We need a low, radio-controlled, battery-driven tracked dozer for narrow platinum and gold panels. Today crews clear blasted rock while standing under fresh roof, and I want them out of there. Two mines will take the first machines. Their own fitters will look after them underground with hand tools, so whatever wears must be quick to get and quick to change.

The panels are 1.1 m high and the gullies 2.2 m wide. The cage takes 4.2 m and 6 t. The machine has to climb 25 degrees, and stay put there if the radio drops out or somebody hits stop. It should do at least 3.5 km/h on the flat and drive over 120 mm rocks. A shift is 8 hours at about 10 kW on average. After that it must charge from 15 to 80% within 3 hours, from the mine's 420 to 600 V three-phase supply through a 63 A IEC 60309 plug. Floors are wet and small rocks fall from the roof. Besides pushing, it must lift 650 kg in a bucket, and one person has to swap blade and bucket without tools. No loose cover may weigh more than 60 kg, because two people will be lifting it.

We'll build 20 a year and I want parts and labour under 250,000 euros each. We're a plate fabrication shop with one portable boring rig, and there is no money for moulds, forging dies or casting patterns.

**Design reasoning**

**What the slope and the shift ask**

I plan for 5.42 t with the blade on. On 25 degrees the weight pulls back with 5,423 × 9.81 × sin 25° = 22.5 kN. Rolling in broken rock adds about 3.5 kN, so the tracks must hold 26 kN for as long as the climb lasts.

The shift takes 8 × 10 = 80 kWh. Two packs of four 88.3 V, 120 Ah modules hold 84.8 kWh. That is enough on paper, with little to spare.

**Fitting two packs under a 1.1 m roof**

The packs are the largest things inside, so they set the hull.

- **Stacked:** each is 471 mm high with its lid, and the lower one stands 190 mm above the ground. The top would be at 1,132 mm before any hatch.
- **End to end:** each is 1,044 mm long over its end bars. That would stretch a 3.78 m machine to about 4.8 m, and the cage takes 4.2 m.
- **Side by side:** they fit between hull walls 920 mm apart, and both lift straight out through one hatch.

The hull is therefore 950 mm wide with its deck at 786 mm. It has four bays: hydraulics in the nose, then packs, electronics, and track motors. The belly covers are 142.5 mm above the ground.

**Pull against speed**

Hydraulic track motors would be compact, but pump and motor would waste perhaps a quarter of the driving energy, and the packs have no such reserve. Each track gets its own liquid-cooled electric motor on a planetary hub reducer.

The motor gives 45 N m lasting and 68 N m peak, up to 4,000 rpm. At 80:1 and 85% efficiency that is 3.06 kN m. I count on 3.0, which on a sprocket of 212 mm pitch radius gives 28 kN from both tracks. Speed is 50 rpm × 10.5 links × 125 mm, or 3.9 km/h. A 60:1 reducer would hold only about 21 kN, less than the slope alone. A 100:1 reducer would run at 3.15 km/h, which is too slow.

The brakes are closed by springs and opened by oil, so a lost signal closes them. Each could hold 110 × 80 = 8.8 kN m at the sprocket, and the reducer is rated for 7. The slope asks 2.4 kN m a side.

**Tracks from the catalogue, frames from plate**

Forging dies for 40 chains a year would never pay back. Chains, shoes, rollers, idlers and reducers are stock units, which the mines can also order. The sprockets we cut from plate, and a machine shop mills them.

Each track frame is folded from 10 mm S355. It is held to the hull by two dowels and ten M16 bolts. The bolts are all reached from outside, so a fitter need not empty the hull. The pads on hull and frame are faced after welding, because welded plate will not lie flat enough by itself.

In reverse at peak torque the chain pulls the idler back with 2 × 21 = 42 kN. The recoil spring is squeezed 80 mm at about 0.56 kN/mm, which gives some 45 kN. That is too close to call, as the spring's rate and the reducer's efficiency both vary. The inverters must cap the reverse torque to suit the measured spring.

**Arms that lift a bucket as well as a blade**

Two boxed arms of 15 mm plate run between the nose and the hull's cheeks, away from the sidewalls. A lift cylinder of 63 mm bore at 180 bar pushes 56 kN under each. The worst lever is at full lift, 275 mm, which leaves 30.8 kN m. There, 650 kg at the edge, 1.29 m out, asks 8.2 kN m. Blade and arms add an estimated 7.

For pitch, a cylinder straight to the coupler would fit, but it needs about 410 mm of stroke and leaves a long chromed rod bare among falling rock. Instead a cylinder with 200 mm of stroke lies in each arm and works a rocker and a short link. This costs more pins and bushes, but most of the rod stays between the arm's plates.

When one corner of the blade catches, the arms try to twist apart. A tube of 152.4 × 12.5 mm joins them. For an estimated twist of 26 kN m its shear stress is 26e6 × 76.2 / 2.71e7 = 73 MPa, where S355 yields at about 205. Its end welds carry 80 MPa in a 9 mm throat, and their fatigue life is still to be worked out.

Pins are 42CrMo4, turned, hardened and ground, in bought bushes. Bosses are welded in and then bored in line, which suits our one boring rig.

**Changing the tool by hand**

The blade hangs on a 30 mm bar along the coupler's top. Two sprung 28 mm bolts drop into its lower rail, and a plunger locks each one. To let go, one person pulls the plunger, lifts the T-handle with about 76 N and turns it onto a rest. Plain pins would be cheaper, but they need a hammer and exact alignment.

**A blade wider than the machine**

The carrier is 1,866 mm wide over its side bumpers. The blade cuts 1.91 m, so it clears the machine's own path. Its face is 10 mm wear steel of 450 HB, rolled to a 520 mm radius. The cutting edge and side cutters are bolted on, as they wear first.

**Covers two people can lift**

The largest hatch is 1,131 × 910 mm. In 6 mm wear steel it weighs about 50 kg with its handles. At 8 mm it would pass 60 kg. Hard plate buys back some of the strength that the thickness gives up. The hatches close on foam gaskets, and their handles lie sunk in welded pockets.

The rear guard is bolted on. With a grille of 8 mm plate it weighs 55 kg; 10 mm would make it 62. A fender in one length would weigh over 90 kg, so each comes off in two, with a rib on either side of the seam. The front length weighs about 36 kg. The rear one weighs about 55 without the flush cover over its lead, which has to come off first to free the lead.

**Cables, hoses and gas**

Oil lines and cables through the battery bay lie in combs on the walls, and the coolant hoses run low between the packs, so the packs lift past them. The cylinders' lines cross the nose in bulkhead fittings and go on as hoses in rolling loops. These are bent to 60 mm, where the hose allows 50. Each pack vents through a burst disc and a hose to the hull's side.

Stop runs in two channels with a relay each. Either one closes the brakes and takes the torque off the motors.

**Order of building**

1. Weld the hull, bore and face it.
2. Hang cylinders, arms and coupler.
3. Bolt on the track frames, then reducers, sprockets and motors, and close the chains.
4. Fit the fenders, the front lengths and then the rear ones.
5. Lower in hydraulics, packs and electronics from above.
6. Close the hatches, and hook on the blade last.

**Against the brief**

- **Height 1.1 m:** met for driving, at 0.95 m with the edge 77 mm up. Missed at full lift, where the blade reaches about 1.4 m. Under a 1.1 m roof the operator must stop with the edge some 270 mm up, and nothing does it for him. Angle sensors on an arm pivot and a rocker must let the controller stop lift and pitch below a set roof height; the limits for blade and bucket are still to be worked out, with room for the nose to rise as the tracks climb a rock.
- **Width 2.2 m:** met, 1.91 m.
- **Length 4.2 m:** met, 3.78 m driving and about 4.09 m at most, with the blade slightly lifted and tipped fully forward.
- **Mass 6 t:** met on the estimate of 5.42 t; weigh the first machine.
- **25 degrees:** not shown yet. With the blade on it is 28 kN against 26, but the rolling drag and the 85% are guesses that could eat the difference. Both must be measured, and the cooler's 3.5 kW set against the drives' heat on a long climb; grip on wet rock is to be tested. A full bucket asks about 29 kN, which the motors give only for short spells. Must it climb so loaded? If so, or if the drag is higher, it needs a reducer near 88:1, for 31 kN at 3.6 km/h. Little is left for pushing uphill, so it should work downhill on steep panels.
- **Holding on the slope:** met on brake torque, 7 kN m against 2.4 a side; grip on wet rock and stopping from speed are to be tested.
- **3.5 km/h:** met, 3.9.
- **120 mm rocks:** met, 142.5 mm under the belly, with the blade lifted clear.
- **8 hours at 10 kW:** missed once the packs age, and to be tested with new ones. It uses 94% of a new pack, so an aged one will fall short. After a charge to only 80% it runs about 5.5 hours before it is back at 15%, so a full shift needs a full charge. Can the mines give it an hour on the charger in mid-shift, which adds 22 kWh? If not, it needs bigger packs, and the hull must grow with them; as 0.4 t more would use up the 2 kN to spare on 25 degrees, pull, mass and length must then be worked out again.
- **Charging in 3 hours:** met by calculation. 55 kWh at 22 kW takes 2.5 hours, through the 63 A inlet.
- **650 kg bucket:** missed until there is a bucket. The arms can lift the load, about 15 kN m against 30.8. The bucket's shape, plate and own weight are still to be worked out, for the same bar and bolts.
- **Tool change without tools:** provided for, with two lamp plugs to undo by hand as well; to be tried underground.
- **Covers under 60 kg:** met by calculation. The hatches weigh 50 kg at most, the rear guard 55, and the fenders' lengths about 36 and 55, the rear ones with the cover over the lead taken off first.
- **Wet floors and falling rock:** to be tested. The thin hatches will dent before thicker ones would. If dents open the gaskets, ribs must go underneath, within the 10 kg to spare.
- **Repair with hand tools:** served by stock track parts and by track frames that unbolt from outside. The reducers' bolts lie inside, under the motor hatch. To be tried by the fitters.
- **20 a year without dies, moulds or patterns:** met, as all parts are bought, or cut, folded, rolled, welded and machined. Turning, milling, hardening, grinding and the coiling of springs must be bought in.
- **250,000 euros:** not costed; parts and labour must be priced before release. Stock track parts, folded plate and the use of our one boring rig serve it.

I have yet to put the height limit and the bucket into the model below. The height limit, the pull on 25 degrees and the pricing hold up its release, and so does the mines' answer on charging, since the packs set the hull.

design.py (build123d, millimetres) builds the pieces and their assembly, and ends with product, the parts list, where each made piece names the folder of its shop programs. Its other words: bodies: what moves as one, the first standing still; joins: how the copies of a body hold; joints: a tree, each at 0 in the pose drawn; stops: copies that meet at the end of a range; loops: pins that close a linkage; couples: gears, screws, belts and cables; rolls: how it runs on the floor; springs: their two ends; cables: drawn only; order: each copy with the way it comes from, and how far; show: about six seconds of the product at work; along: threaded on before the wire is fixed; digs: goes into the ground; yearly: how many are made in a year; spec: the ratings, loads, sizes and flows of such a product; drives: what moves each axis; tools: tool points with their payload; unit: two parts of one bought reducer or screw. Part 1 of 6:

FILE: design.py
"""Battery-driven, radio-controlled tracked for narrow-reef stopes.

x runs from the blade to the rear bumper, z is up, and the machine's left side is -y.
Points in the side view are (x, z). Lists of copies give the left one first."""
import math
from functools import cache

from build123d import *


SIDES = (-1, 1)
CLEAR = {3: 3.4, 5: 5.5, 6: 6.6, 8: 9, 10: 11, 12: 13.5, 16: 17.5, 20: 22}  # ISO 273 holes
COARSE = {3: 0.5, 5: 0.8, 6: 1, 8: 1.25, 10: 1.5, 12: 1.75, 16: 2, 20: 2.5, 24: 3}
SUNK_HEAD = {5: 11.2, 8: 17.92, 10: 22.4, 16: 30}  # ISO 10642; M16 is DIN 7991
BEND_R = 14  # inside, in 10 mm mild steel
FIT_UP = 0.4  # play of a welded boss in its cut hole
GLANDS = {16: (18, 21, 6, 9), 25: (29, 27, 8, 17)}  # EN 62444, pitch 1.5: across flats, height, thread's length, bore

# Hull
DECK, DECK_T, LEDGE_T = 786, 12, 12
UNDER_DECK = DECK - DECK_T
UNDER_LEDGE = UNDER_DECK - LEDGE_T
GROUND_CLEARANCE, COVER_T, WALL = 142.5, 8, 15
BELLY = GROUND_CLEARANCE + COVER_T
FLOOR = BELLY + WALL
HULL_Y, NOSE_Y = 475, 290  # half widths
ROOM_Y, NOSE_ROOM_Y = HULL_Y - WALL, NOSE_Y - WALL
NOSE_X, NOSE_KNEE, NOSE_CHIN, NOSE_BEND = 578, 560, 850, 30
CHEEK_X, CHEEK_Z, DECK_X, HULL_END, TAIL_X = 752, 695, 1095, 3487, 3565
LIFTING_EYE, LIFTING_EYE_D = (867, 745), 45
TYPE_PLATE, TYPE_PLATE_AT = (104, 54, 2), (847, 622)
BULKHEAD_T, BULKHEAD_X = 12, (1150, 2299, 3025, 3475)  # front faces
DUCT_D, DUCT_Z, LOW_DUCT, WALL_DUCT_Y = 64, 700, (0, FLOOR + 100), 415  # cable ways through the walls, packed with fire-stop sealant once the cables lie
COOLANT_DUCTS = [(s * 210, 532) for s in SIDES]
DUCTS = [[(y, DUCT_Z) for y in ys] + [LOW_DUCT, *more] for ys, more in (((-230, -140, 140, 230), ()), ((-WALL_DUCT_Y, -270, -140, 140, WALL_DUCT_Y), ()),
                                                                        ((-WALL_DUCT_Y, -270, -140, 0, 270, WALL_DUCT_Y), COOLANT_DUCTS))]
OIL_Y, FAN_GLAND, GAS_GLAND, FENDER_GLAND = 190, (-285, 485), (140, 735), (2480, 718)
OIL_GLANDS, COOLANT_GLANDS = [(s * OIL_Y, DUCT_Z) for s in SIDES], [(-155, 595), (155, 595), (-180, 440)]  # the cooler's two outlets and its inlet
HOSE_GLANDS = OIL_GLANDS + COOLANT_GLANDS
# The cylinders' lines cross the nose's sides in bulkhead elbows, two for pitch and two for lift, and the lamp's lead in a gland
ELBOWS, ELBOW_D, ELBOW, LAMP_GLAND = [(1114, z) for z in (488, 452, 524, 560)], 16, (42, 39, 55), (936, 500)  # the elbow's shank, height and outlet
VENT_AT, VENT_STUB, VENT_STUB_Y = (1410, 715), (42.4, 2.6, 60), 430  # cell gas leaves the hull under the fenders
EARTH_Y, EARTH_Z = 205, 735  # earth screws in the bay and motor bulkheads
EARTH_SCREWS = [(s * EARTH_Y, EARTH_Z) for s in SIDES]
SOCKET_D, SOCKET_Z, SOCKET_SCREWS = 82, 690, [(x, y) for x in (-42.5, 42.5) for y in (-38.5, 38.5)]  # IEC 60309 inlet, 63 A
SOCKET_FLANGE, INLET_TUBE = (110, 106, 8), (88.9, 3.2, 32)  # the inlet's cap stays 23 inside the grille's face
ISOLATOR_AT, SOCKET_DEEP = (300, 672), 40
BELLY_COVER, BELLY_COVER_AT = (200, 160), [(1020, -150), (1730, 0), (2668, 0), (3235, 0)]  # one under each bay, bedded on sealant
CLEAN_OUT, DRAIN_D = (124, 110, 20), 20  # each cover has a drain plug
BELLY_COVER_SCREWS = [(x, y) for x in (-80, 80) for y in (-60, 60)]
GRILLE_T, GRILLE_X, GRILLE_Y, GRILLE_KNEE, GRILLE_Z = 8, 3648, 370, 3590, 300  # the whole guard weighs 55 kg, for two to lift
GRILLE_MIDDLE, GRILLE_PATTERN = (3531, 535), [(s * 18, 110 * k - 165) for s in SIDES for k in range(4)]
GRILLE_SCREWS = [(GRILLE_MIDDLE[0] + x, GRILLE_MIDDLE[1] + z) for x, z in GRILLE_PATTERN]
GRILLE_SHIM, GRILLE_HOLE, WASHER = (68, 380, 4), 16, (13, 24, 2.5)  # the grille slides on with 4 to spare a side, which shims of 1 to 7 then fill
GRILLE_SIDE = HULL_Y + GRILLE_SHIM[2] + GRILLE_T
LENGTH, REAR_BAR_T, REAR_BAR_Z, REAR_RIB = 3681, 40, 320, (68, 710, 10)

# Hatches: front and rear edge, half width, screws along each side, screws across the front and the rear edge
HATCH_T, HATCH_R, HATCH_GAP, HATCH_SEAT, HATCH_EDGE, HATCH_HOLE = 6, 35, 2.5, 30, 15, 10  # the largest weighs 50 kg, for two to lift
GASKET_T, HATCH_SPACER = 9, (8.4, 14, DECK_T - HATCH_T)  # closed-cell EPDM, squeezed by a third as the hatch comes down on its spacers
HATCHES = {"nose": (598, 1147, 266, (680, 1070), ()), "battery": (1165, 2296, 455, (1380, 1730, 2080), (-200, 200)),
           "electronics": (2314, 3022, 455, (2468, 2868), (-200, 200)), "motor": (3040, 3466, 455, (3100, 3406), (-200, 200))}
HANDLES = {"nose": [(752, 0), (1002, 0)], **{h: [(x, -299), (x, 299)] for h, x in (("battery", 1730), ("electronics", 2663), ("motor", 3247))}}
POCKET, POCKET_DEEP, TRAY_T = 146, 44, 3
HANDLE_D, HANDLE_SPAN, HANDLE_H, HANDLE_R = 14, 116, 42, 21
ROUND_COVER_D, ROUND_COVER_AT, ROUND_COVER_SCREWS = 225, (3228, -50), [(x, y) for x in (-62, 62) for y in (-62, 62)]  # bedded on sealant

# Fenders: v runs outward down the sloping top from its inner edge
FENDER_T, FENDER_IN, FENDER_OUT, FENDER_SLOPE, FENDER_R, SKIRT_Z = 8, 477, 798, 5.5, 28, 662
FENDER_X, SKIRT_X = (948, 3450), (1110, 3275)
FENDER_SEAM, LEDGE_WINDOWS = (2045, 2048), (2376, 3075)  # each fender comes off in two lengths, for two to lift
FENDER_RAIL, FENDER_RAIL_Z, FENDER_RAIL_T, FENDER_RIB_X = (1200, 3250), (670, DECK - FENDER_T - 1), 10, (1250, 1950, 2062, 3200)
FENDER_SCREWS = [(x, 715) for x in (1330, 1630, 1900, 2150, 2380, 2680, 2950, 3130)]
FENDER_EAR_X, FENDER_EAR_SCREWS, LIP_Z = 950, (703, 746), 666
FENDER_V, FENDER_LEDGE = 126, (2075, 3160, 232)
BEACON_X, BEACON_BASE_D, BEACON_D, GUARD_D, GUARD_H, GUARD_HOLES, GUARD_HOLE_D, GUARD_TURN = 2192, 188, 100, 140, 36, 20, 13, 359.5
GUARD_OPENINGS = [(360 * (k + start) / GUARD_HOLES, z) for start, z in ((0.5, 11), (1, 25)) for k in range(GUARD_HOLES - int(start))]
BEACON_SCREWS = [(x, y) for x in (-56, 56) for y in (-56, 56)]
FENDER_COVER, PANEL_OPENING, PANEL_LID, HINGE_PLATE = (2482, 350, 200), (2920, 426, 200), (2897, 380, 200), (3112, 42, 200)  # middle, length, width
RADIO_COVER, RADIO_WINDOW = (2728, 525, 192), (2624, 178, 110)
FENDER_TRAY, FENDER_TRAY_T, RECEIVER_X, RECEIVER_V = (404, 166, 66), 5, 105, 36
ANTENNA, ANTENNA_X = (120, 50, FENDER_TRAY[2] + COVER_T - 1), RADIO_WINDOW[0] - RADIO_COVER[0]  # it reaches through the ledge, up to the plastic window
LID_HINGE_X, LID_HINGE_V, LID_PULL_X, LID_PULL = 3089, (-42, 42), 2800, 52
LID_OPEN = 100  # degrees; the open lid stands clear of the emergency stop
LEAF_SCREWS = [(26, -15), (26, 15)]
REAR_OPENING = [(3298, 28, 10), (3412, 28, 10), (3298, 205, 10)]
STOP_AT, STOP_SHELF_T = (3335, -545, 728), 6

# Track: 125 pitch chain, 47 links, shoes of 300
TRACK_Y, PITCH, LINKS, TEETH = 650, 125, 47, 21
SHOE_W, SHOE_L, SHOE_T, SHOE_LIP, GROUSER, GROUSER_X = 300, 121, 8, 16, 14, (-48, 0, 48)
SHOE_FACE, RAIL, BUSH_D = 36, 30, 34  # from the pin to the shoe and to the running face
PIN_Z = SHOE_FACE + SHOE_T + GROUSER
SHOE_BOLTS = [(x, y) for x in (-24, 24) for y in (-42, 42)]
GROUND_RUN = (1240, 2865)
SPROCKET, SPROCKET_T = (3235, 310), 35
PITCH_R = PITCH / 2 / math.sin(2 * math.pi / TEETH)  # the chain takes every second gap
IDLER_Z, IDLER_PIN_R, IDLER_W, IDLER_WEB, IDLER_HUB_W, IDLER_HUB_D = 310, 227, 96, 56, 107, 110
IDLER_R = math.floor(math.sqrt(IDLER_PIN_R**2 - (PITCH / 2) ** 2) - RAIL)
IDLER_FLANGE_R, IDLER_FLANGE_W, IDLER_RIM, IDLER_HOLES = 206, 44, 20, (8, 122, 44)
TOP_RUN = IDLER_Z + IDLER_PIN_R
ROLLER_R, ROLLER_FLANGE_R, ROLLER_W, ROLLER_SHAFT_D, SHAFT_PLAY = 55, 68, 153, 35, 0.1
OIL_PLUG = (14, 4)  # sunk in the shaft ends of rollers and idlers
ROLLER_X, CARRIER_X = (1280, 1470, 1660, 1850, 2100, 2290, 2480, 2670, 2860), (1640, 2580)
ROLLER_Z, CARRIER_Z = PIN_Z + RAIL + ROLLER_R, TOP_RUN - RAIL - ROLLER_R
BLOCK_H, BLOCK_T, BLOCK_EAR, BLOCK_V, BLOCK_SCREW = 32, 25, 21, 89.5, 36
ROLLER_SCREWS = [(i * BLOCK_SCREW, j * BLOCK_V) for j in SIDES for i in SIDES]

# Track frames: v runs outward from the track's middle
FRAME_X, FRAME_V, FRAME_Z, FRAME_T, FRAME_R = (903, 2990), 135, (190, 405), 10, 20
FRAME_ROOM = FRAME_V - FRAME_T
FORK_END, FORK_V, WINDOW_X, WINDOW_Z, WINDOW_V = 1285, 56, (1795, 1963), 305, 25
RIM_T, RIM_W, RIM_TAB = 5, 8, 16
ROLLER_RAIL_X, ROLLER_RAIL = (1225, 2930), (50, 25)
# Each frame is bolted from outside, between its rollers and over its top, to six pads on the hull. All pads are faced in one plane and drilled after welding
PAD, PAD_Z, HULL_PAD_T, PAD_SCREWS = (60, 311, 10), 298, 23, [(0, -137), (0, 137)]
PAD_X = [x + (ROLLER_X[1] - ROLLER_X[0]) / 2 for x in ROLLER_X[:3] + ROLLER_X[6:]]
DOWELLED = (PAD_X[1], PAD_X[3])  # behind the carrier rollers, a dowel takes the place of the upper bolt
PAD_DOWEL, PAD_SPACER = (16, 36), (17, 26, 8)
FRAME_PAD_T, CARRIER_PAD_T = TRACK_Y - FRAME_V - HULL_Y - HULL_PAD_T, CARRIER_Z - BLOCK_H - FRAME_Z[1]
WIDTH, BUMPER_X, BUMPER_Z, BUMPER_T = 1866, (1355, 2570), 285, 40
GUARD_X, GUARD_V, GUSSET_X = (1875, 2512), 108, (1982, 2192, 2392)
GUIDE_T, GUIDE_SCREWS = 20, [(x, z) for x in (1097, 1180) for z in (120, 160)]
# Wear strips with tapered ends stand 8 from the ends of the chain's pins, along the ground run and up to the idler
STRIP_V, STRIP_TAPER, GUIDE_FACE = 73, (50, 12), FRAME_ROOM - FRAME_T - GUIDE_T
GUARD_STRIP, GUARD_STRIP_AT = (630, GUARD_V - FRAME_T / 2 - STRIP_V, 25), (sum(GUARD_X) / 2, 60)
GUARD_STRIP_SCREWS, GUARD_TIE_D, GUARD_TIE_Z = [120 * k for k in range(-2, 3)], 30, 110
GUIDE_STRIP, GUIDE_STRIP_AT, GUIDE_STRIP_SLOPE = (190, GUIDE_FACE - STRIP_V, 20), (1162, 69), 6
SLIDE_H, SLIDE_X, IDLER_SHAFT_D, RECOIL = 70, (-55, 85), 45, 40
SLIDE_V, IDLER_PIN_D, YOKE_T = ((IDLER_HUB_W + 1) / 2, 110), 10, 25
# Each guide's slot is milled in one piece, and the slides' wear plates are picked to suit the welded frame's width
IDLER_GUIDE, GUIDE_SLOT, IDLER_GUIDE_X = (250, 110, 50), (SLIDE_H + 1, 44), FRAME_X[0] + 127
SLIDE_PLATE, SLIDE_SCREWS = (100, 60, 8), [(x, 0) for x in (-30, 30)]  # 6, 8 or 10 thick, for 1 to 3 of play in all
YOKE_SEAT, YOKE_PIN, YOKE_V, YOKE_W, YOKE_ROOM = 45, 67, 84.5, 50, 2  # the yoke bottoms in the slides' forks, which take the plate as rolled and painted
YOKE_END, SPRING_X, SPRING_WALL_T, ADJUSTER_END = 1265, (1330, 1765), 25, 1880
# Hot-coiled and preset: 45 kN of preload, above the 42 kN with which the chain pulls on the idler in reverse at peak torque, and 67 kN at full recoil
SPRING_D, SPRING_WIRE, SPRING_COILS, SPRING_FREE = 160, 32, 9, 515

# Final drives: y runs outward from the hull's side
DRIVE_RATIO, SPIGOT_D, SPINDLE_SCREWS, SPIGOT_IN = 80, 220, (10, 127.5), 55
# The reducer's f8 spigot sits in a ring that is faced and bored H8 on the welded hull, and an O-ring seals its flange outside the bolts
DRIVE_SEAT_D, DRIVE_SEAT_T, SPIGOT_PLAY, DRIVE_O_RING, O_RING_GROOVE = 304, 10, 0.12, (278, 3), (4, 2.3)
BRAKE_PORT, ADAPTER_L = (SPIGOT_D / 2 - 1.5, -(SPIGOT_IN + WALL) / 2), 30  # on a spot face, midway between the hull's side and the motor's flange
DRUM_D, DRUM_END, SPROCKET_SCREWS = 268, 280, (12, 152)
SPROCKET_BORE = DRUM_D + 0.5
MOTOR_D, MOTOR_L, MOTOR_PILOT_D, MOTOR_SCREWS = 178, 290, 110, (6, 99)

# Lift arms, rockers and coupler
ARM_Y, ARM_V, ARM_T, ARM_TOP, ARM_TOP_T = 375, 70, 15, 750, 10
ARM_PIVOT, LIFT_BASE, ROCKER_PIVOT, ROCKER_EYE = (1075, 680), (1105, 335), (498, 440), (453, 788)
ARM_SLOT_AT, ARM_SLOT = (568, 511), (38, 12, 48)  # length, width, slope
TOOL_PIVOT, TOOL_EYE = (305, 275), (295, 690)
ROCKER_L, ROCKER_ROD, ROCKER_R = math.dist(ROCKER_PIVOT, ROCKER_EYE), 177, 45
ROD_EYE = tuple(a + (b - a) * ROCKER_ROD / ROCKER_L for a, b in zip(ROCKER_PIVOT, ROCKER_EYE))
LIFT_RANGE, PITCH_RANGE = (-21, 29), (-42, 18)  # degrees, + raises the cutting edge; the pistons bottom at both ends of each
PIN_D, ARM_PIN_D, PIN_PLAY, BUSH_PLAY, EYE_W = 40, 50, 0.03, 0.08, 40  # the pins are ground to h8, and the pressed bushes stand so much over size
BUSH_SEAT, HUB_SEAT = PIN_D + 4, ARM_PIN_D + 5  # ISO 3547 wrapped bushes
HUB_BUSH_L, PIVOT_BUSH_L, LINK_BUSH_L, WIPER_T = 40, 20, 30, 4  # a wiper seal shuts each open end of a bush
BOSS_D, BOSS_FLANGE_D, BOSS_FLANGE, BUSH_FLANGE, ARM_FLANGE, HUB_D = 64, 82, 9, 13, 5, 86
FORK_PLATE_V = EYE_W / 2 + 1 + ARM_T / 2
KEEPER_T, KEEPER_ARM, KEEPER_SEAT, PIN_STUB = 10, 80, 30, 14
# Diameter, length and the depths of the grease holes: one under each bush, and one in the cylinder's eye
ARM_PIN, CYLINDER_PIN, PIVOT_PIN = (ARM_PIN_D, HULL_Y - NOSE_ROOM_Y, (54, 100, 146)), (PIN_D, HULL_Y - NOSE_ROOM_Y, (ARM_Y - NOSE_ROOM_Y,)), (PIN_D, 2 * ARM_V, (35, 70, 105))
BORE_STOCK, ARM_SHIM, ARM_FLOAT = 1.5, (51, 90, 3), 0.5  # all bosses are bored in line after welding, and the arms are shimmed between theirs
PIVOT_BOSS_L = ROOM_Y - ARM_Y - ARM_V - ARM_FLOAT - ARM_SHIM[2]
LINK_PIN_HEAD, LINK_PIN_SINK, LINK_PIN_FLOAT, SPACER_D, LUG_SLEEVE = 7, 6, 1.3, 30, (76.1, 5)
# One corner of the blade lifts 28 kN with the cylinders' whole force, which twists the tube by 26 kN m at most: 73 MPa of shear,
# and 720 N/mm on its end fillets, 80 MPa in a throat of 9. It stands off the pivot to clear the latches
TORQUE_TUBE, TUBE_AT, DOUBLER_R, TUBE_LAND = (152.4, 12.5), (393, 371), 300, 24
CONDUIT, LAMP_LEAD = (10, 1, 100), [(930, 665), (690, 625), (563, 511)]  # the blade lamps' leads on the arms' inner plates
LINK_PIN_RECESS = (24, LINK_PIN_HEAD + LINK_PIN_SINK)  # shelters the nipple
PEG, PEG_AT, PEG_DEEP = (6, 16), (25.5, 0), 10  # a spring pin through its head keeps each link pin from turning in its bosses
KEEPER_TURN = {ARM_PIVOT: 180, LIFT_BASE: 135, ROCKER_PIVOT: 205, TOOL_PIVOT: 45}
BORE, ROD_D, BARREL_D, CYLINDER_CAP, PISTON_L, GLAND_L = 63, 36, 75, 56, 40, 50
HOLDING_VALVE, PORT_Y, PORT_Z = (116, 30, 78), 15, 62  # the valve block's front face, half width and top
LIFT_CYLINDER, PITCH_CYLINDER = (490, 282), (542.5, 200)  # closed length, stroke
COUPLER_X, COUPLER_T, COUPLER_Y, COUPLER_Z, COUPLER_RIB = 200, 20, 459, 229, 60
COUPLER_LEAD_IN = (430, 300)  # half width at the top, and the height over which it widens between the blade's ribs
HOOK, HOOK_BAR_D, MOUNT_T, MOUNT_Z = (215, 790), 30, 10, 201
LATCH_AT, LATCH_D, LATCH_STEM_D, LATCH_TRAVEL = (243, 200), 28, 20, 36
LATCH_PARKED, LATCH_NOTCH = 30, 3  # the bolt's lift while its handle lies in the rest's notch, with its tip clear of the blade's rail
LATCH_GUIDE_Z, LATCH_RIB_Z, LATCH_HANDLE_Z, LATCH_HANDLE_L = (230, 335), 474, 560, 80  # the handles stand free before the coupler's window
COLLAR_D, COLLAR_H, LATCH_SPRING = 40, 18, (36, 2.5, 11, 126)  # outside, wire, coils, free length: with the bolt's weight, 76 N lifts it
LATCH_REST = (10, 30, LATCH_HANDLE_Z + LATCH_PARKED - LATCH_NOTCH - LATCH_RIB_Z - ARM_T)
LATCH_DEEP, LATCH_SOCKET_T = 15, 20  # the bolt's tip lies so far under the blade's rail, sheltered in a socket
# A sprung plunger drops into each bolt's stem as the bolt shuts, and must be pulled before the bolt can rise
PLUNGER_M, PLUNGER_THREAD, PLUNGER_HEX, PLUNGER_PIN_D, PLUNGER_STEM_D, PLUNGER_STROKE, PLUNGER_KNOB = 20, 33, (22, 10), 10, 8, 10, (31, 27)
PLUNGER_LUG, PLUNGER_H = (2 * (LATCH_AT[0] - COUPLER_X - COUPLER_T), 46, 25), 24
PLUNGER_OUT, PLUNGER_Z = LATCH_STEM_D / 2 + 1 + PLUNGER_THREAD, LATCH_RIB_Z + ARM_T + PLUNGER_H

# Blade
BLADE_W, BLADE_Y, BLADE_SIDE_T, BLADE_T = 1913, 855, 20, 10
MOULD_C, MOULD_R, MOULD_ARC, MOULD_LIP = (-362, 520), 520, (-42, 45), 80
ROOF_FRONT, ROOF_BACK, ROOF_SLOPE, ROOF_FLARE = -55, 135, 18.5, 905
BLADE_EYES, BLADE_EYE_D, BLADE_RIB_Y = ((158, 850), (302, 306)), 82, 472
EDGE_T, EDGE_S, EDGE_Y, EDGE_BEVEL, EDGE_LAND, EDGE_CHAMFER = 20, (10, 128), (850, 906), 44, 2, 6
EDGE_BOLTS = [(189 * k, 45) for k in range(-4, 5)]
WING_Y, WING_T, WING_TOP, CUTTER_T, CUTTER_U, CUTTER_BEVEL = 878, 12, 868, 20, (-42, 122), 24
CUTTER_BOLTS = [(18, 245 + 140 * k) for k in range(5)]
BLADE_LAMP_Y, BLADE_LAMP_Z, BLADE_LAMP, LAMP_BACK = 643, 842, (160, 56, 48), 24
NOSE_LAMP_Y, NOSE_LAMP_Z, LAMP_SCREW = 150, 718, 68
LAMP_SCREWS = [(s * LAMP_SCREW, 0) for s in SIDES]
NOSE_CAP_T, NOSE_CAP_L, NOSE_CAP_SEAM = 1.5, 100, 3
LAMP_WINDOW_ARC, LAMP_WINDOW_W, LAMP_GUARD_H = (32, 43), 180, 99  # degrees of the mouldboard, and width
TENON_ARC, TENON_PLAY = (-10, -5.2), 0.3  # degrees over which each rib stands through the mouldboard
SHELF_SLOT, SHELF_SLOT_X, SHELF_HOLES = (340, 16), 48, [(x, s * y) for x, y in ((48, 257), (68, 292)) for s in SIDES]  # from the roof's back

# Inside the hull
MOUNT_H = 25  # rubber mounts
PACK, PACK_T, PACK_X, PACK_Y = (952, 366, 455), 4, (BULKHEAD_X[0] + BULKHEAD_T + BULKHEAD_X[1]) / 2, 210
# Each pack stands on rubber feet, and is held at the height of its centre of mass by four pairs of rubber cushions, on posts that guide it as it is lowered.
# It moves about 1 mm for each g, at 15 Hz, and after 5.5 mm its case meets the shelf. Its four screws are undone from above
PACK_BAR, PACK_BAR_Z, PACK_POST_AT, PACK_SHELF = (46, 12), 224, (32, 145), (87, 12)
CUSHION, CUSHION_SQUEEZE, PACK_POST_D, SNUBBER = (50, 12, 36), 0.5, 20, (13, 50, 5)  # outside, thickness, collar
CUSHION_T = CUSHION[1] - CUSHION_SQUEEZE
PACK_POST_H, SHELF_Z = 2 * CUSHION_T + PACK_BAR[1], FLOOR + MOUNT_H + PACK_BAR_Z - CUSHION_T
PACK_FLANGE_T, PACK_LID, PACK_EARTH, LID_MOUTH_D = 8, (996, 410, 6), (513, -80), 110
PACK_LUG, PACK_LUGS = (60, 55, 10, 20), [(x, y) for x in (-430, 430) for y in (-130, 130)]  # width, height, thickness, eye
PACK_VENT, VENT_BORE, VENT_SPIGOT, VENT_SCREWS = (VENT_AT[0] - PACK_X, 0), 50, 70, [(-45, 0), (45, 0)]
PACK_GASKET_T, PACK_SPACER = 3, (6.4, 12, 2)  # closed-cell EPDM, squeezed by a third
MODULE, MODULE_PITCH, MODULE_MOUNT_Y, TERMINAL = (225, 350, 425), 232, 110, (70, 120)
MODULE_X = [(k - 1.5) * MODULE_PITCH for k in range(4)]
BATTERY_BOX_AT = (MODULE_PITCH, 0)  # behind the hatch's handle pockets, with 60 free above it
MONITOR, MONITOR_Y, MODULE_RIB, PACK_LEAD_Y = (80, 60, 24), -35, (24, (45, 150), 28), 30  # the rib parts the poles, and the power leads are tied to its end
TERMINAL_COVER = (900, (10, 165), 2)
# The lines through the battery bay lie in combs on its walls: each one's height and slot
COMB, COMB_X, COMB_SCREW_Z, COMB_LINE_Y = (24, 15), (1560, 1980), (584, 692), ROOM_Y - 9
COMB_SLOTS = {"oil": (672, 17), "brake": (648, 9), "thick": (624, 15), "thin": (602, 8)}
LID_SCREWS = [(240 * k, s * 195) for k in range(-2, 3) for s in SIDES] + [(s * 488, 0) for s in SIDES]
TRAY, TRAY_X, TRAY_POSTS = (630, 800, 6), 2668, [(x, y) for x in (-280, 280) for y in (-365, 365)]
POST_D, POST_H, POST_THREAD, BUSBAR_T, TRAY_EARTH = 25, 270, 22, 4, (282, 140)
CHARGER, CONVERTER, BUFFER, INVERTER = (440, 300, 140), (240, 180, 80), (200, 170, 175), (220, 160, 110)
CONTACTOR_BOX, BATTERY_BOX, RECEIVER, PANEL = (300, 220, 130), (260, 200, 58), (130, 130, 42), (230, 120, 36)
DISTRIBUTOR, DISTRIBUTOR_Z, INCLINOMETER = (90, 60, 24), 700, (70, 60, 30)
CHARGER_AT, CONVERTER_AT, INCLINOMETER_AT = (0, -190), (-140, 150), (60, 10)
BUFFER_Z = 570  # on the motor bulkhead, in the open under the motor hatch
GAS_SPIGOT = (70, 65, BUFFER[2] + 14)  # all its cells vent here, through a flame arrester
INVERTER_AT, CONTACTOR_AT, CONTROLLER_AT, TRAY_DUCT = [(150, -250), (150, 250), (-150, 250)], (110, 0), (-150, -240), (-200, 0)
BOARD, BOARD_HOLES, STANDOFF_H = (160, 140, 1.6), [(x, y) for x in (-74, 74) for y in (-65, 65)], 10
# The board lies in a sealed case: a length of box tube welded on a base, with a gland for each cable and a cover on a foam gasket
CASE, CASE_T, CASE_R, CASE_PLATE, CASE_SCREWS = (260, 180, 50), 6, 12, (272, 220, 10), [(x, y) for x in (-90, 90) for y in (-100, 100)]
CASE_SPACER, PLUG_Z = (6.4, 12, CASE[2] + PACK_SPACER[2]), STANDOFF_H + BOARD[2] + 4
# Front or rear edge, y and poles of the latching Molex headers, no two alike: Mega-Fit for the supply, Micro-Fit 3.0 for the others
BOARD_SOCKETS = {"supply": (-1, 50, 2), "batteries": (-1, 24, 6), "valves": (-1, -10, 16), "lamps": (-1, -46, 2),
                 "receiver": (1, 44, 12), "drives": (1, 14, 8), "fan": (1, -14, 4), "panel": (1, -44, 10)}
MEGA_FIT_PEG, MICRO_FIT_PEG_X = (-71.8, BOARD_SOCKETS["supply"][1]), 75.4  # the headers' own pegs hold them on the board
BOARD_PEGS = [MEGA_FIT_PEG] + [(way * MICRO_FIT_PEG_X, y + v) for name, (way, y, poles) in BOARD_SOCKETS.items() if name != "supply"
                               for v in ([s * (0.75 * poles - 3.66) for s in SIDES] if poles > 6 else [0])]
PUMP_AT, PUMP_FEET = (976, 105, FLOOR + 100), [(x, y) for x in (-82, 82) for y in (-128, 128)]
TANK, TANK_T, TANK_RIM, TANK_X, TANK_Z, TANK_PORT, TANK_BAR = (220, 390, 200), 5, 4, 778, 470, (-125, 45), (40, 20)
TANK_PORT_L, SUCTION_L, SUCTION_AT, PUMP_PILOT_D = 14, 34, (52, 60, 55), 82.55  # SAE A pilot
TANK_SCREWS, FILTER_Y = [(x, y) for x in (-80, 80) for y in (-212, 212)], (-100, 110)
FILTER_SCREWS = [(0, -45), (0, 45)]
VALVE_Z, HAND_PUMP_Z, HAND_PUMP_SCREWS = 540, 675, [(y, z) for y in (-35, 35) for z in (-36, 36)]
VALVE_SCREWS = [(s * y, down) for y, down in ((70, -72), (35, 160)) for s in SIDES]
# Each work port is level with its elbow and 30 before it, so that all eight tubes are alike: one S-bend between two straight ends of 38
WORK_PORT_Y, TUBE_OFFSET, TUBE_R, TUBE_CORNER = 100, 30, 30, 55.3
COOLER_Z, COOLER_SCREWS = 485, [(y, z) for y in (-245, 245) for z in (-110, 110)]
COOLANT_PUMP, COOLANT_PUMP_AT = (160, 120, 100), (-320, 620)  # its cap is the highest point of the loop, 85 above the cooler


def chain_pins(idler_x):
    """The chain's pins, pitch by pitch from the end of the ground run, round the sprocket and round the idler."""
    def tangent(centre, r, point, side):
        return math.atan2(point[1] - centre[1], point[0] - centre[0]) + side * math.acos(r / math.dist(centre, point))

    def arc(centre, r, start, end):
        turns = [start + (end - start) % math.tau * k / 400 for k in range(401)]
        return [(centre[0] + r * math.cos(t), centre[1] + r * math.sin(t)) for t in turns]

    idler, crest = (idler_x, IDLER_Z), (CARRIER_X[1] + PITCH + 15, TOP_RUN)
    first, last = (GROUND_RUN[1], PIN_Z), (GROUND_RUN[0], PIN_Z)
    path = [first, *arc(SPROCKET, PITCH_R, tangent(SPROCKET, PITCH_R, first, 1), tangent(SPROCKET, PITCH_R, crest, -1)), crest,
            *arc(idler, IDLER_PIN_R, math.pi / 2, tangent(idler, IDLER_PIN_R, last, -1)), last, (LENGTH, PIN_Z)]
    pins = [Vector(first)]
    for p, q in zip(map(Vector, path), map(Vector, path[1:])):
        while len(pins) <= LINKS and (q - pins[-1]).length >= PITCH:
            way, off = (q - p).normalized(), pins[-1] - p
            pins.append(p + way * (off.dot(way) + math.sqrt(PITCH**2 - way.cross(off).length ** 2)))
    return [(p.X, p.Y) for p in pins]


def tensioned_idler():
    """Where the idler stands when the chain closes."""
    x = FRAME_X[0] + 75
    for _ in range(6):
        x += (GROUND_RUN[1] - chain_pins(x)[-1][0]) / 2
    return x


IDLER_X = tensioned_idler()
CHAIN_PINS = chain_pins(IDLER_X)


# Sketch and placing helpers

def outline(corners, origin=(0, 0)):
    """A face through corners (u, v) or (u, v, radius), measured from origin."""
    points, edges, ends = [Vector(c[0] - origin[0], c[1] - origin[1]) for c in corners], [], []
    for k, (corner, p) in enumerate(zip(corners, points)):
        a, b = (points[k - 1] - p).normalized(), (points[(k + 1) % len(points)] - p).normalized()
        r, half = corner[2] if len(corner) > 2 else 0, math.acos(max(-1, min(1, a.dot(b)))) / 2
        ends.append((p + a * r / math.tan(half), p + b * r / math.tan(half)))
        if r:
            edges.append(Edge.make_three_point_arc(ends[-1][0], p + (a + b).normalized() * (r / math.sin(half) - r), ends[-1][1]))
    edges += [Edge.make_line(p[1], q[0]) for p, q in zip(ends, ends[1:] + ends[:1]) if (p[1] - q[0]).length > 1e-6]
    return Face(Wire.combine(edges)[0])


def bent(points, t, r):
    """The section of a bent plate: one face runs through points, the metal lies to its left, the inside radius is r."""
    points = [Vector(p) for p in points]
    ways = [(q - p).normalized() for p, q in zip(points, points[1:])]
    near, far = [], []
    for p, a, b in zip(points, ways[:1] + ways, ways + ways[-1:]):
        turn, left = a.cross(b).Z, Vector(-a.Y - b.Y, a.X + b.X) * t / (1 + a.dot(b))
        near.append((p.X, p.Y, 0 if abs(turn) < 1e-9 else r + t * (turn > 0)))
        far.append((p.X + left.X, p.Y + left.Y, 0 if abs(turn) < 1e-9 else r + t * (turn < 0)))
    return outline(near + far[::-1])


def both_sides(corners):
    """Corners on the +v side, and back along their mirror images."""
    return [*corners, *[(c[0], -c[1], *c[2:]) for c in corners[::-1]]]


def holes(points, d):
    with Locations(*points):
        Circle(d / 2, mode=Mode.SUBTRACT)


def window(points, length, width, r):
    with Locations(*points):
        RectangleRounded(length, width, r, mode=Mode.SUBTRACT)


def drill(places, d, depth):
    """Holes that go down from each place."""
    with Locations(*places):
        Cylinder(d / 2, depth, align=HANGING, mode=Mode.SUBTRACT)


def countersink(places, m, depth, hole=None):
    hole = hole or CLEAR[m]
    drill(places, hole, depth)
    with Locations(*places):
        Cone(hole / 2, SUNK_HEAD[m] / 2, (SUNK_HEAD[m] - hole) / 2, align=HANGING, mode=Mode.SUBTRACT)


def seat(places, d, depth):
    """Bores with a 1 mm lead-in."""
    drill(places, d, depth)
    with Locations(*places):
        Cone(d / 2, d / 2 + 1, 1, align=HANGING, mode=Mode.SUBTRACT)


def block(x, y, z, mode=Mode.ADD):
    """A box between three pairs of coordinates."""
    with Locations(tuple(sum(pair) / 2 for pair in (x, y, z))):
        Box(*(abs(b - a) for a, b in (x, y, z)), mode=mode)


def turned(profile, mode=Mode.ADD):
    """Revolves the corners (r, z) about z."""
    revolve(Plane.XZ * outline(profile), Axis.Z, mode=mode)


def ring(count, r, start=0):
    return [polar(r, start + 360 * k / count) for k in range(count)]


def polar(r, angle, centre=(0, 0)):
    return centre[0] + r * math.cos(math.radians(angle)), centre[1] + r * math.sin(math.radians(angle))


def shifted(points, by):
    return [(u + by[0], v + by[1]) for u, v in points]


def level(points, z):
    return [Pos(x, y, z) for x, y in points]


def xyz(point, y):
    return [point[0], y, point[1]]


def facing(point, way, x=None):
    """A place at point whose z axis points along way."""
    return Location(Plane(point, x_dir=x or ((0, 1, 0) if abs(way[0]) > 0.99 else (way[2], 0, -way[0]) if way[2] else (1, 0, 0)), z_dir=way))


def across(point, y, way):
    """A place at (x, z) and y whose z axis points to +y or -y."""
    return facing((point[0], y, point[1]), (0, way, 0))


def aimed(p, q, y):
    """A place at p whose x axis points to q, both in the side view."""
    return Pos(p[0], y, p[1]) * Rot(0, -math.degrees(math.atan2(q[1] - p[1], q[0] - p[0])), 0)


def fender_top(side):
    """The fender's sloping face; local y is side * v."""
    return Pos(0, side * FENDER_IN, DECK) * Rot(-side * FENDER_SLOPE, 0, 0)


STANDING, HANGING = (Align.CENTER, Align.CENTER, Align.MIN), (Align.CENTER, Align.CENTER, Align.MAX)
OVER = Rot(180, 0, 0)
UP, DOWN, FRONT, REAR, LEFT, RIGHT = (0, 0, 1), (0, 0, -1), (-1, 0, 0), (1, 0, 0), (0, -1, 0), (0, 1, 0)
LINK_SEATS = [aimed(p, q, 0) * Pos(PITCH / 2, 0, 0) for p, q in zip(CHAIN_PINS, CHAIN_PINS[1:])]
MOULD_FOOT = polar(MOULD_R, MOULD_ARC[0], MOULD_C)
EDGE_SEAT = facing((MOULD_FOOT[0], 0, MOULD_FOOT[1]), (polar(-1, MOULD_ARC[0])[0], 0, polar(-1, MOULD_ARC[0])[1]), (0, 1, 0))


# Sockets and hose ports of the bought units, each with its z axis outward
POWER, SIGNAL, SUPPLY, AERIAL, HOSE = "Power plug", "Signal plug", "Supply plug", "Antenna plug", "hose end"
PLUGS = {POWER: (32, 38, 45, 1.5), SIGNAL: (12, 16, 36, 1), SUPPLY: (12, 20, 44, 1), AERIAL: (11, 15, 32, 0.9), HOSE: (21, 21, 20, 1.5)}  # thread, outside, length, pitch
SOCKET_H = 10


def ports(kind, way, *points):
    return [(kind, facing(point, way)) for point in points]


def in_lid(size, kind, *points):
    return ports(kind, UP, *[(x, y, size[2]) for x, y in points])


def in_end(size, way, kind, *points):
    return ports(kind, (way, 0, 0), *[(way * size[0] / 2, y, z) for y, z in points])


TERMINALS = {
    "Battery module": [port for s in SIDES for port in ports(SIGNAL, (s, 0, 0), (s * MONITOR[0] / 2, MONITOR_Y, MODULE[2] + MONITOR[2] / 2))],
    "Battery box": in_end(BATTERY_BOX, 1, POWER, (0, 34)) + in_end(BATTERY_BOX, 1, SIGNAL, (-50, 34), (50, 34)),
    "Contactor box": in_lid(CONTACTOR_BOX, POWER, (-123, -85), (-123, 25), (-48, -85), (-48, 85), (-123, 85)) + in_end(CONTACTOR_BOX, -1, POWER, (-65, 68), (45, 68))
    + in_lid(CONTACTOR_BOX, SIGNAL, (0, -85), (0, 85)),
    "Inverter": in_lid(INVERTER, POWER, (-88, 0), (88, 0)) + in_lid(INVERTER, SIGNAL, (50, 0), (-40, -55), (-40, 55)) + in_end(INVERTER, 1, HOSE, (-40, 60), (40, 60)),
    "Charger": in_lid(CHARGER, POWER, (-198, 125)) + in_end(CHARGER, 1, POWER, (62, 90)) + in_lid(CHARGER, SIGNAL, (-153, 125), (190, 125))
    + in_end(CHARGER, 1, HOSE, (-100, 70), (108, 70)),
    "Inclinometer": in_lid(INCLINOMETER, SIGNAL, (0, 0)),
    "Converter": in_lid(CONVERTER, POWER, (-98, -68), (98, 60)),
    "Buffer battery": in_lid(BUFFER, POWER, (-75, 50), (-75, -50)),
    "Battery isolator": ports(POWER, DOWN, *[(s * 20, 0, -SOCKET_DEEP) for s in SIDES]),
    "Operator panel": in_end(PANEL, -1, SIGNAL, (12, 22), (-12, 22)) + in_end(PANEL, 1, SIGNAL, (0, 22)),
    "Radio receiver": in_end(RECEIVER, -1, SIGNAL, (-RECEIVER_V, 22)) + in_end(RECEIVER, -1, AERIAL, (RECEIVER_V, 22)),
    "Lamp distributor": in_lid(DISTRIBUTOR, SIGNAL, (0, 0), (-30, 14), (30, 14), (-30, -14), (30, -14)),
    "Traction motor": ports(POWER, RIGHT, (0, MOTOR_D / 2 + 35, -210)) + ports(SIGNAL, RIGHT, (0, MOTOR_D / 2 + 35, -165)) + ports(HOSE, DOWN, (0, 32, -MOTOR_L), (0, -32, -MOTOR_L)),
    "Pump motor": ports(POWER, UP, (-20, -28, 118)) + ports(SIGNAL, UP, (-20, 14, 118)) + ports(HOSE, REAR, *[(85, -100, z) for z in (14, -14)]),
    "Gear pump": ports(HOSE, REAR, (42, 20, 50)),
    "Valve block": ports(SIGNAL, LEFT, (-105, -60, 60), (105, -60, 60)) + ports(HOSE, RIGHT, (-120, 134, 30)) + ports(HOSE, FRONT, (-135, -48, 60))
    + [port for s in SIDES for port in ports(HOSE, (s, 0, 0), *[(s * WORK_PORT_Y, VALVE_Z - z, BULKHEAD_X[0] - x + TUBE_OFFSET) for x, z in ELBOWS])],
    "Hand pump": ports(HOSE, FRONT, (-55, 0, 35)) + ports(HOSE, REAR, (55, 0, 35)) + ports(SIGNAL, UP, (38, 0, 60)),
    "Cooler": ports(HOSE, RIGHT, *[(y, 130, 68) for y, _ in OIL_GLANDS]) + ports(HOSE, DOWN, *[(y, z - COOLER_Z, 45) for y, z in COOLANT_GLANDS]),
    "Coolant pump": ports(HOSE, RIGHT, *[(x, COOLANT_PUMP[1] / 2, 70) for x in (-45, -5)]) + in_lid(COOLANT_PUMP, HOSE, (40, 0)) + in_lid(COOLANT_PUMP, SUPPLY, (-55, -25), (-15, 25)),
    "Return filter": ports(HOSE, REAR, (32, 0, 26)),
    "Lift cylinder barrel": ports(HOSE, REAR, *[(HOLDING_VALVE[0], s * PORT_Y, -PORT_Z) for s in SIDES]),
    "Pitch cylinder barrel": ports(HOSE, REAR, *[(HOLDING_VALVE[0], s * PORT_Y, PORT_Z) for s in SIDES]),
    "Blade lamp": ports(SIGNAL, DOWN, (0, 0, -LAMP_BACK)),
}


def add_terminals(piece):
    for kind, at in TERMINALS.get(piece, ()):
        thread, outside, length, _ = PLUGS[kind]
        with Locations(at):
            Cylinder(outside / 2, 14, align=HANGING)
            Cylinder(thread / 2, length if kind == HOSE else SOCKET_H, align=STANDING)


# Hull

def keeper_screw(pivot):
    return polar(KEEPER_ARM, KEEPER_TURN[pivot], pivot)


def hatch_screws(name):
    front, rear, half, along, ends = HATCHES[name]
    return [(x, s * (half - HATCH_EDGE)) for x in along for s in SIDES] + [(x, y) for x in (front + HATCH_EDGE, rear - HATCH_EDGE) for y in ends]


def hatch_outline(name, inset=0, mode=Mode.ADD):
    front, rear, half = HATCHES[name][:3]
    with Locations(((front + rear) / 2, 0)):
        RectangleRounded(rear - front - 2 * inset, 2 * (half - inset), max(HATCH_R - inset, 12), mode=mode)


def tray_mounts():
    return shifted(TRAY_POSTS, (TRAY_X, 0))


def frame_screws():
    return [(x, PAD_Z + z) for x in PAD_X for _, z in PAD_SCREWS if z < 0 or x not in DOWELLED]


@cache
def make_hull_side():
    with BuildPart() as part:
        with BuildSketch(Plane.XZ):
            add(outline([(CHEEK_X, 340, 60), (CHEEK_X, CHEEK_Z, 30), (850, DECK, 40), (DECK_X - 1, DECK), (DECK_X - 1, UNDER_DECK),
                         (TAIL_X, UNDER_DECK), (TAIL_X, GRILLE_Z, 30), (HULL_END, BELLY), (900, BELLY, 60)]))
            holes([LIFTING_EYE], LIFTING_EYE_D)
            holes([ARM_PIVOT], HUB_D + FIT_UP)
            holes([LIFT_BASE], BOSS_D + FIT_UP)
            holes([keeper_screw(ARM_PIVOT), *GRILLE_SCREWS], 12)
            holes([(FENDER_EAR_X, z) for z in FENDER_EAR_SCREWS], 10)
            holes(FENDER_SCREWS, CLEAR[10])
            holes([FENDER_GLAND], 16)
            holes([(x, z) for x in COMB_X for z in COMB_SCREW_Z], 5)
            holes([VENT_AT], VENT_STUB[0] + FIT_UP)
            holes([SPROCKET], SPIGOT_D + 4)
            holes(shifted(ring(*SPINDLE_SCREWS), SPROCKET), CLEAR[16])
        extrude(amount=WALL / 2, both=True)
    return part.part


@cache
def make_type_plate():
    with BuildPart() as part:
        with BuildSketch():
            RectangleRounded(*TYPE_PLATE[:2], 5)
        extrude(amount=TYPE_PLATE[2])
    return part.part


@cache
def make_vent_stub():
    return coil(*VENT_STUB)


@cache
def make_belly_plate():
    with BuildPart() as part:
        with BuildSketch():
            add(outline(both_sides([(BULKHEAD_X[0], ROOM_Y), (HULL_END, ROOM_Y)])))
            window(BELLY_COVER_AT[1:], *CLEAN_OUT)
            holes([p for at in BELLY_COVER_AT[1:] for p in shifted(BELLY_COVER_SCREWS, at)], 8)
        extrude(amount=WALL)
        countersink([at * OVER for at in level(tray_mounts(), 0)], 10, WALL)
    return part.part


@cache
def make_belly_cover():
    with BuildPart() as part:
        with BuildSketch():
            RectangleRounded(*BELLY_COVER, 20)
            holes([(0, 0)], DRAIN_D)
        extrude(amount=COVER_T)
        countersink(level(BELLY_COVER_SCREWS, COVER_T), 8, COVER_T)
    return part.part


def nose_lamp_screws():
    return [(s * NOSE_LAMP_Y + y, NOSE_LAMP_Z) for s in SIDES for y in (-LAMP_SCREW, LAMP_SCREW)]


@cache
def make_nose_plate():
    with BuildPart() as part:
        with BuildSketch(Plane.XZ):
            add(bent([(NOSE_X, UNDER_DECK), (NOSE_X, NOSE_KNEE), (NOSE_CHIN, BELLY), (BULKHEAD_X[0], BELLY)], WALL, NOSE_BEND))
        extrude(amount=NOSE_ROOM_Y, both=True)
        drill([facing((NOSE_X, y, z), (-1, 0, 0)) for y, z in nose_lamp_screws()], 6, WALL)
        drill([facing((NOSE_X, s * NOSE_LAMP_Y, NOSE_LAMP_Z), (-1, 0, 0)) for s in SIDES], 20, WALL)
        drill([facing((NOSE_X, y, DISTRIBUTOR_Z + z), FRONT) for y, z in unit_feet(DISTRIBUTOR)], 5, WALL)
        drill(level(shifted(PUMP_FEET, PUMP_AT), FLOOR), 10, WALL)
        drill(level(shifted(BELLY_COVER_SCREWS, BELLY_COVER_AT[0]), FLOOR), 8, WALL)
        with BuildSketch(Plane.XY.offset(BELLY)), Locations(BELLY_COVER_AT[0]):
            RectangleRounded(*CLEAN_OUT)
        extrude(amount=WALL, mode=Mode.SUBTRACT)
    return part.part


@cache
def make_nose_side():
    with BuildPart() as part:
        with BuildSketch(Plane.XZ):
            add(outline([(NOSE_X, UNDER_DECK), (NOSE_X, NOSE_KNEE, NOSE_BEND + WALL), (NOSE_CHIN, BELLY, NOSE_BEND + WALL),
                         (BULKHEAD_X[0], BELLY), (BULKHEAD_X[0], UNDER_DECK)]))
            holes([ARM_PIVOT], HUB_D + FIT_UP)
            holes([LIFT_BASE], BOSS_D + FIT_UP)
            holes([keeper_screw(LIFT_BASE)], 12)
            holes(ELBOWS, CLEAR[ELBOW_D])
            holes([LAMP_GLAND], 16)
        extrude(amount=WALL / 2, both=True)
    return part.part


@cache
def make_nose_cap():
    """One half of the cover round the lamps, whose screws hold it; turned over, it is the other half."""
    side = NOSE_Y + NOSE_CAP_T
    with BuildPart() as part:
        with BuildSketch():
            add(bent([(0, NOSE_CAP_SEAM / 2), (0, side), (NOSE_CAP_L, side)], NOSE_CAP_T, NOSE_CAP_T))
        extrude(amount=UNDER_DECK - NOSE_LAMP_Z, both=True)
        drill([facing((0, NOSE_LAMP_Y + s * LAMP_SCREW, 0), REAR) for s in SIDES], CLEAR[6], NOSE_CAP_T)
        drill([facing((0, NOSE_LAMP_Y, 0), REAR)], 20, NOSE_CAP_T)
    return part.part


def bulkhead(*patterns):
    """Each pattern is a list of (y, z) and its holes' size."""
    with BuildPart() as part:
        with BuildSketch(Plane.YZ):
            add(outline([(-ROOM_Y, FLOOR), (ROOM_Y, FLOOR), (ROOM_Y, UNDER_LEDGE), (-ROOM_Y, UNDER_LEDGE)]))
            for points, d in patterns:
                holes(points, d)
        extrude(amount=BULKHEAD_T)
    return part.part


@cache
def make_front_bulkhead():
    return bulkhead((DUCTS[0], DUCT_D), ([(y, VALVE_Z - down) for y, down in VALVE_SCREWS] + shifted(HAND_PUMP_SCREWS, (0, HAND_PUMP_Z)), 8))


@cache
def make_bay_bulkhead():
    return bulkhead((DUCTS[1], DUCT_D), (EARTH_SCREWS, 6))

@cache
def make_motor_bulkhead():
    return bulkhead((DUCTS[2], DUCT_D), (EARTH_SCREWS + shifted(unit_feet(BUFFER), (0, BUFFER_Z)), 6))


@cache
def make_rear_wall():
    return bulkhead((HOSE_GLANDS, 25), ([FAN_GLAND, GAS_GLAND], 16), ([(0, SOCKET_Z), ISOLATOR_AT], SOCKET_D), (shifted(COOLER_SCREWS, (0, COOLER_Z)), 8),
                    (shifted(SOCKET_SCREWS, ISOLATOR_AT) + shifted(unit_feet(COOLANT_PUMP), COOLANT_PUMP_AT), 6))


@cache
def make_inlet_tube():
    return coil(*INLET_TUBE)


@cache
def make_inlet_flange():
    with BuildPart() as part:
        with BuildSketch():
            RectangleRounded(*SOCKET_FLANGE[:2], 10)
            holes([(0, 0)], SOCKET_D)
            holes(SOCKET_SCREWS, 6)
        extrude(amount=-SOCKET_FLANGE[2])
    return part.part


@cache
def make_hatch_ledge():
    with BuildPart() as part:
        with BuildSketch():
            add(outline(both_sides([(NOSE_X + WALL, NOSE_ROOM_Y), (BULKHEAD_X[0], NOSE_ROOM_Y), (BULKHEAD_X[0], ROOM_Y), (HULL_END, ROOM_Y)])))
            for name in HATCHES:
                hatch_outline(name, HATCH_SEAT, Mode.SUBTRACT)
                holes(hatch_screws(name), 8)
        extrude(amount=LEDGE_T)
    return part.part


@cache
def make_deck_frame():
    with BuildPart() as part:
        with BuildSketch():
            add(outline(both_sides([(NOSE_X, NOSE_Y, 5), (DECK_X, NOSE_Y, 5), (DECK_X, HULL_Y), (HULL_END, HULL_Y)])))
            for name in HATCHES:
                hatch_outline(name, -HATCH_GAP, Mode.SUBTRACT)
        extrude(amount=DECK_T)
    return part.part


def wall_boss(seat_d, shoulder_d, length, bore):
    """A boss that is welded into a 15 mm plate; its shoulder stands on z = 0."""
    with BuildPart() as part:
        turned([(bore / 2 + 1, -WALL), (seat_d / 2, -WALL), (seat_d / 2, 0), (shoulder_d / 2, 0), (shoulder_d / 2, length - 1), (shoulder_d / 2 - 1, length),
                (bore / 2 + 1, length), (bore / 2, length - 1), (bore / 2, 1 - WALL)])
    return part.part


@cache
def make_pivot_boss():
    return wall_boss(HUB_D, HUB_D + 18, PIVOT_BOSS_L, ARM_PIN_D)


@cache
def make_cylinder_boss():
    return wall_boss(BOSS_D, BOSS_D + 8, ROOM_Y - ARM_Y - EYE_W / 2 - 1, PIN_D)


def grille_line(out=0):
    return both_sides([(HULL_END + 8, GRILLE_SIDE), (GRILLE_KNEE, GRILLE_SIDE), (GRILLE_X + out, GRILLE_Y)])


@cache
def make_rear_grille():
    with BuildPart() as part:
        with BuildSketch(Plane.XY.offset(GRILLE_Z)):
            add(bent(grille_line()[::-1], GRILLE_T, BEND_R))
        extrude(amount=UNDER_DECK - GRILLE_Z)
        with BuildSketch(Plane.YZ.offset(GRILLE_X)):  # cooling slots, and the ways in for the charging plug with its open lid and for a hand on the isolator
            with Locations((0, COOLER_Z)), GridLocations(310, 42, 2, 6):
                SlotOverall(280, 22)
            with Locations((0, SOCKET_Z)):
                RectangleRounded(240, 140, 30)
            with Locations((ISOLATOR_AT[0] - 15, ISOLATOR_AT[1])):
                RectangleRounded(100, 100, 20)
        extrude(amount=-GRILLE_T, mode=Mode.SUBTRACT)
        drill([across(p, s * GRILLE_SIDE, s) for s in SIDES for p in GRILLE_SCREWS], GRILLE_HOLE, GRILLE_T)
    return part.part


@cache
def make_grille_shim():
    with BuildPart() as part:
        with BuildSketch():
            RectangleRounded(*GRILLE_SHIM[:2], 5)
            holes(GRILLE_PATTERN, GRILLE_HOLE)
        extrude(amount=GRILLE_SHIM[2])
    return part.part


@cache
def make_rear_deck():
    with BuildPart() as part:
        with BuildSketch():
            add(outline(both_sides([(HULL_END + 2, GRILLE_SIDE), (GRILLE_KNEE, GRILLE_SIDE, GRILLE_T + BEND_R), (GRILLE_X, GRILLE_Y, GRILLE_T + BEND_R)])))
        extrude(amount=DECK_T)
    return part.part


@cache
def make_rear_rib():
    """Backs the bumper from inside the grille"""
    with BuildPart() as part:
        Box(*REAR_RIB, align=(Align.MAX, Align.CENTER, Align.CENTER))
    return part.part


@cache
def make_rear_bar():
    wing = (GRILLE_X - GRILLE_KNEE) / (GRILLE_SIDE - GRILLE_Y)
    with BuildPart() as part:
        with BuildSketch():
            add(outline([*both_sides([(GRILLE_X - 85 * wing + 33, GRILLE_Y + 85), (LENGTH, GRILLE_Y, 30)]),
                         *both_sides([(GRILLE_X - 85 * wing, GRILLE_Y + 85), (GRILLE_X, GRILLE_Y, GRILLE_T + BEND_R)])[::-1]]))
        extrude(amount=REAR_BAR_T)
    return part.part


# Hatches

def hatch(name):
    with BuildPart() as part:
        with BuildSketch():
            hatch_outline(name)
            window(HANDLES[name], POCKET, POCKET, 4)
            if name == "motor":
                holes([ROUND_COVER_AT], ROUND_COVER_D + 4)
        extrude(amount=HATCH_T)
        countersink(level(hatch_screws(name), HATCH_T), 8, HATCH_T, HATCH_HOLE)
    return part.part


def gasket(name):
    with BuildPart() as part:
        with BuildSketch():
            hatch_outline(name)
            hatch_outline(name, HATCH_SEAT, Mode.SUBTRACT)
            holes(hatch_screws(name), HATCH_SPACER[1])
        extrude(amount=GASKET_T)
    return part.part


@cache
def make_nose_hatch():
    return hatch("nose")


@cache
def make_battery_hatch():
    return hatch("battery")


@cache
def make_electronics_hatch():
    return hatch("electronics")


@cache
def make_motor_hatch():
    return hatch("motor")


@cache
def make_nose_gasket():
    return gasket("nose")


@cache
def make_battery_gasket():
    return gasket("battery")


@cache
def make_electronics_gasket():
    return gasket("electronics")


@cache
def make_motor_gasket():
    return gasket("motor")


POCKET_ROOM = POCKET + 2


@cache
def make_handle_pocket():
    """With its two ends it is welded all round, into a cup that lets nothing through the hatch."""
    edge, bottom = POCKET_ROOM / 2 + TRAY_T, -POCKET_DEEP - TRAY_T
    with BuildPart() as part:
        with BuildSketch(Plane.XZ):
            add(bent([(-edge, 0), (-edge, bottom), (edge, bottom), (edge, 0)], TRAY_T, TRAY_T))
        extrude(amount=POCKET_ROOM / 2, both=True)
    return part.part


@cache
def make_pocket_end():
    edge, bottom = POCKET_ROOM / 2 + TRAY_T, -POCKET_DEEP - TRAY_T
    with BuildPart() as part:
        with BuildSketch(Plane.XZ):
            add(outline([(-edge, 0), (-edge, bottom, 2 * TRAY_T), (edge, bottom, 2 * TRAY_T), (edge, 0)]))
        extrude(amount=TRAY_T / 2, both=True)
    return part.part
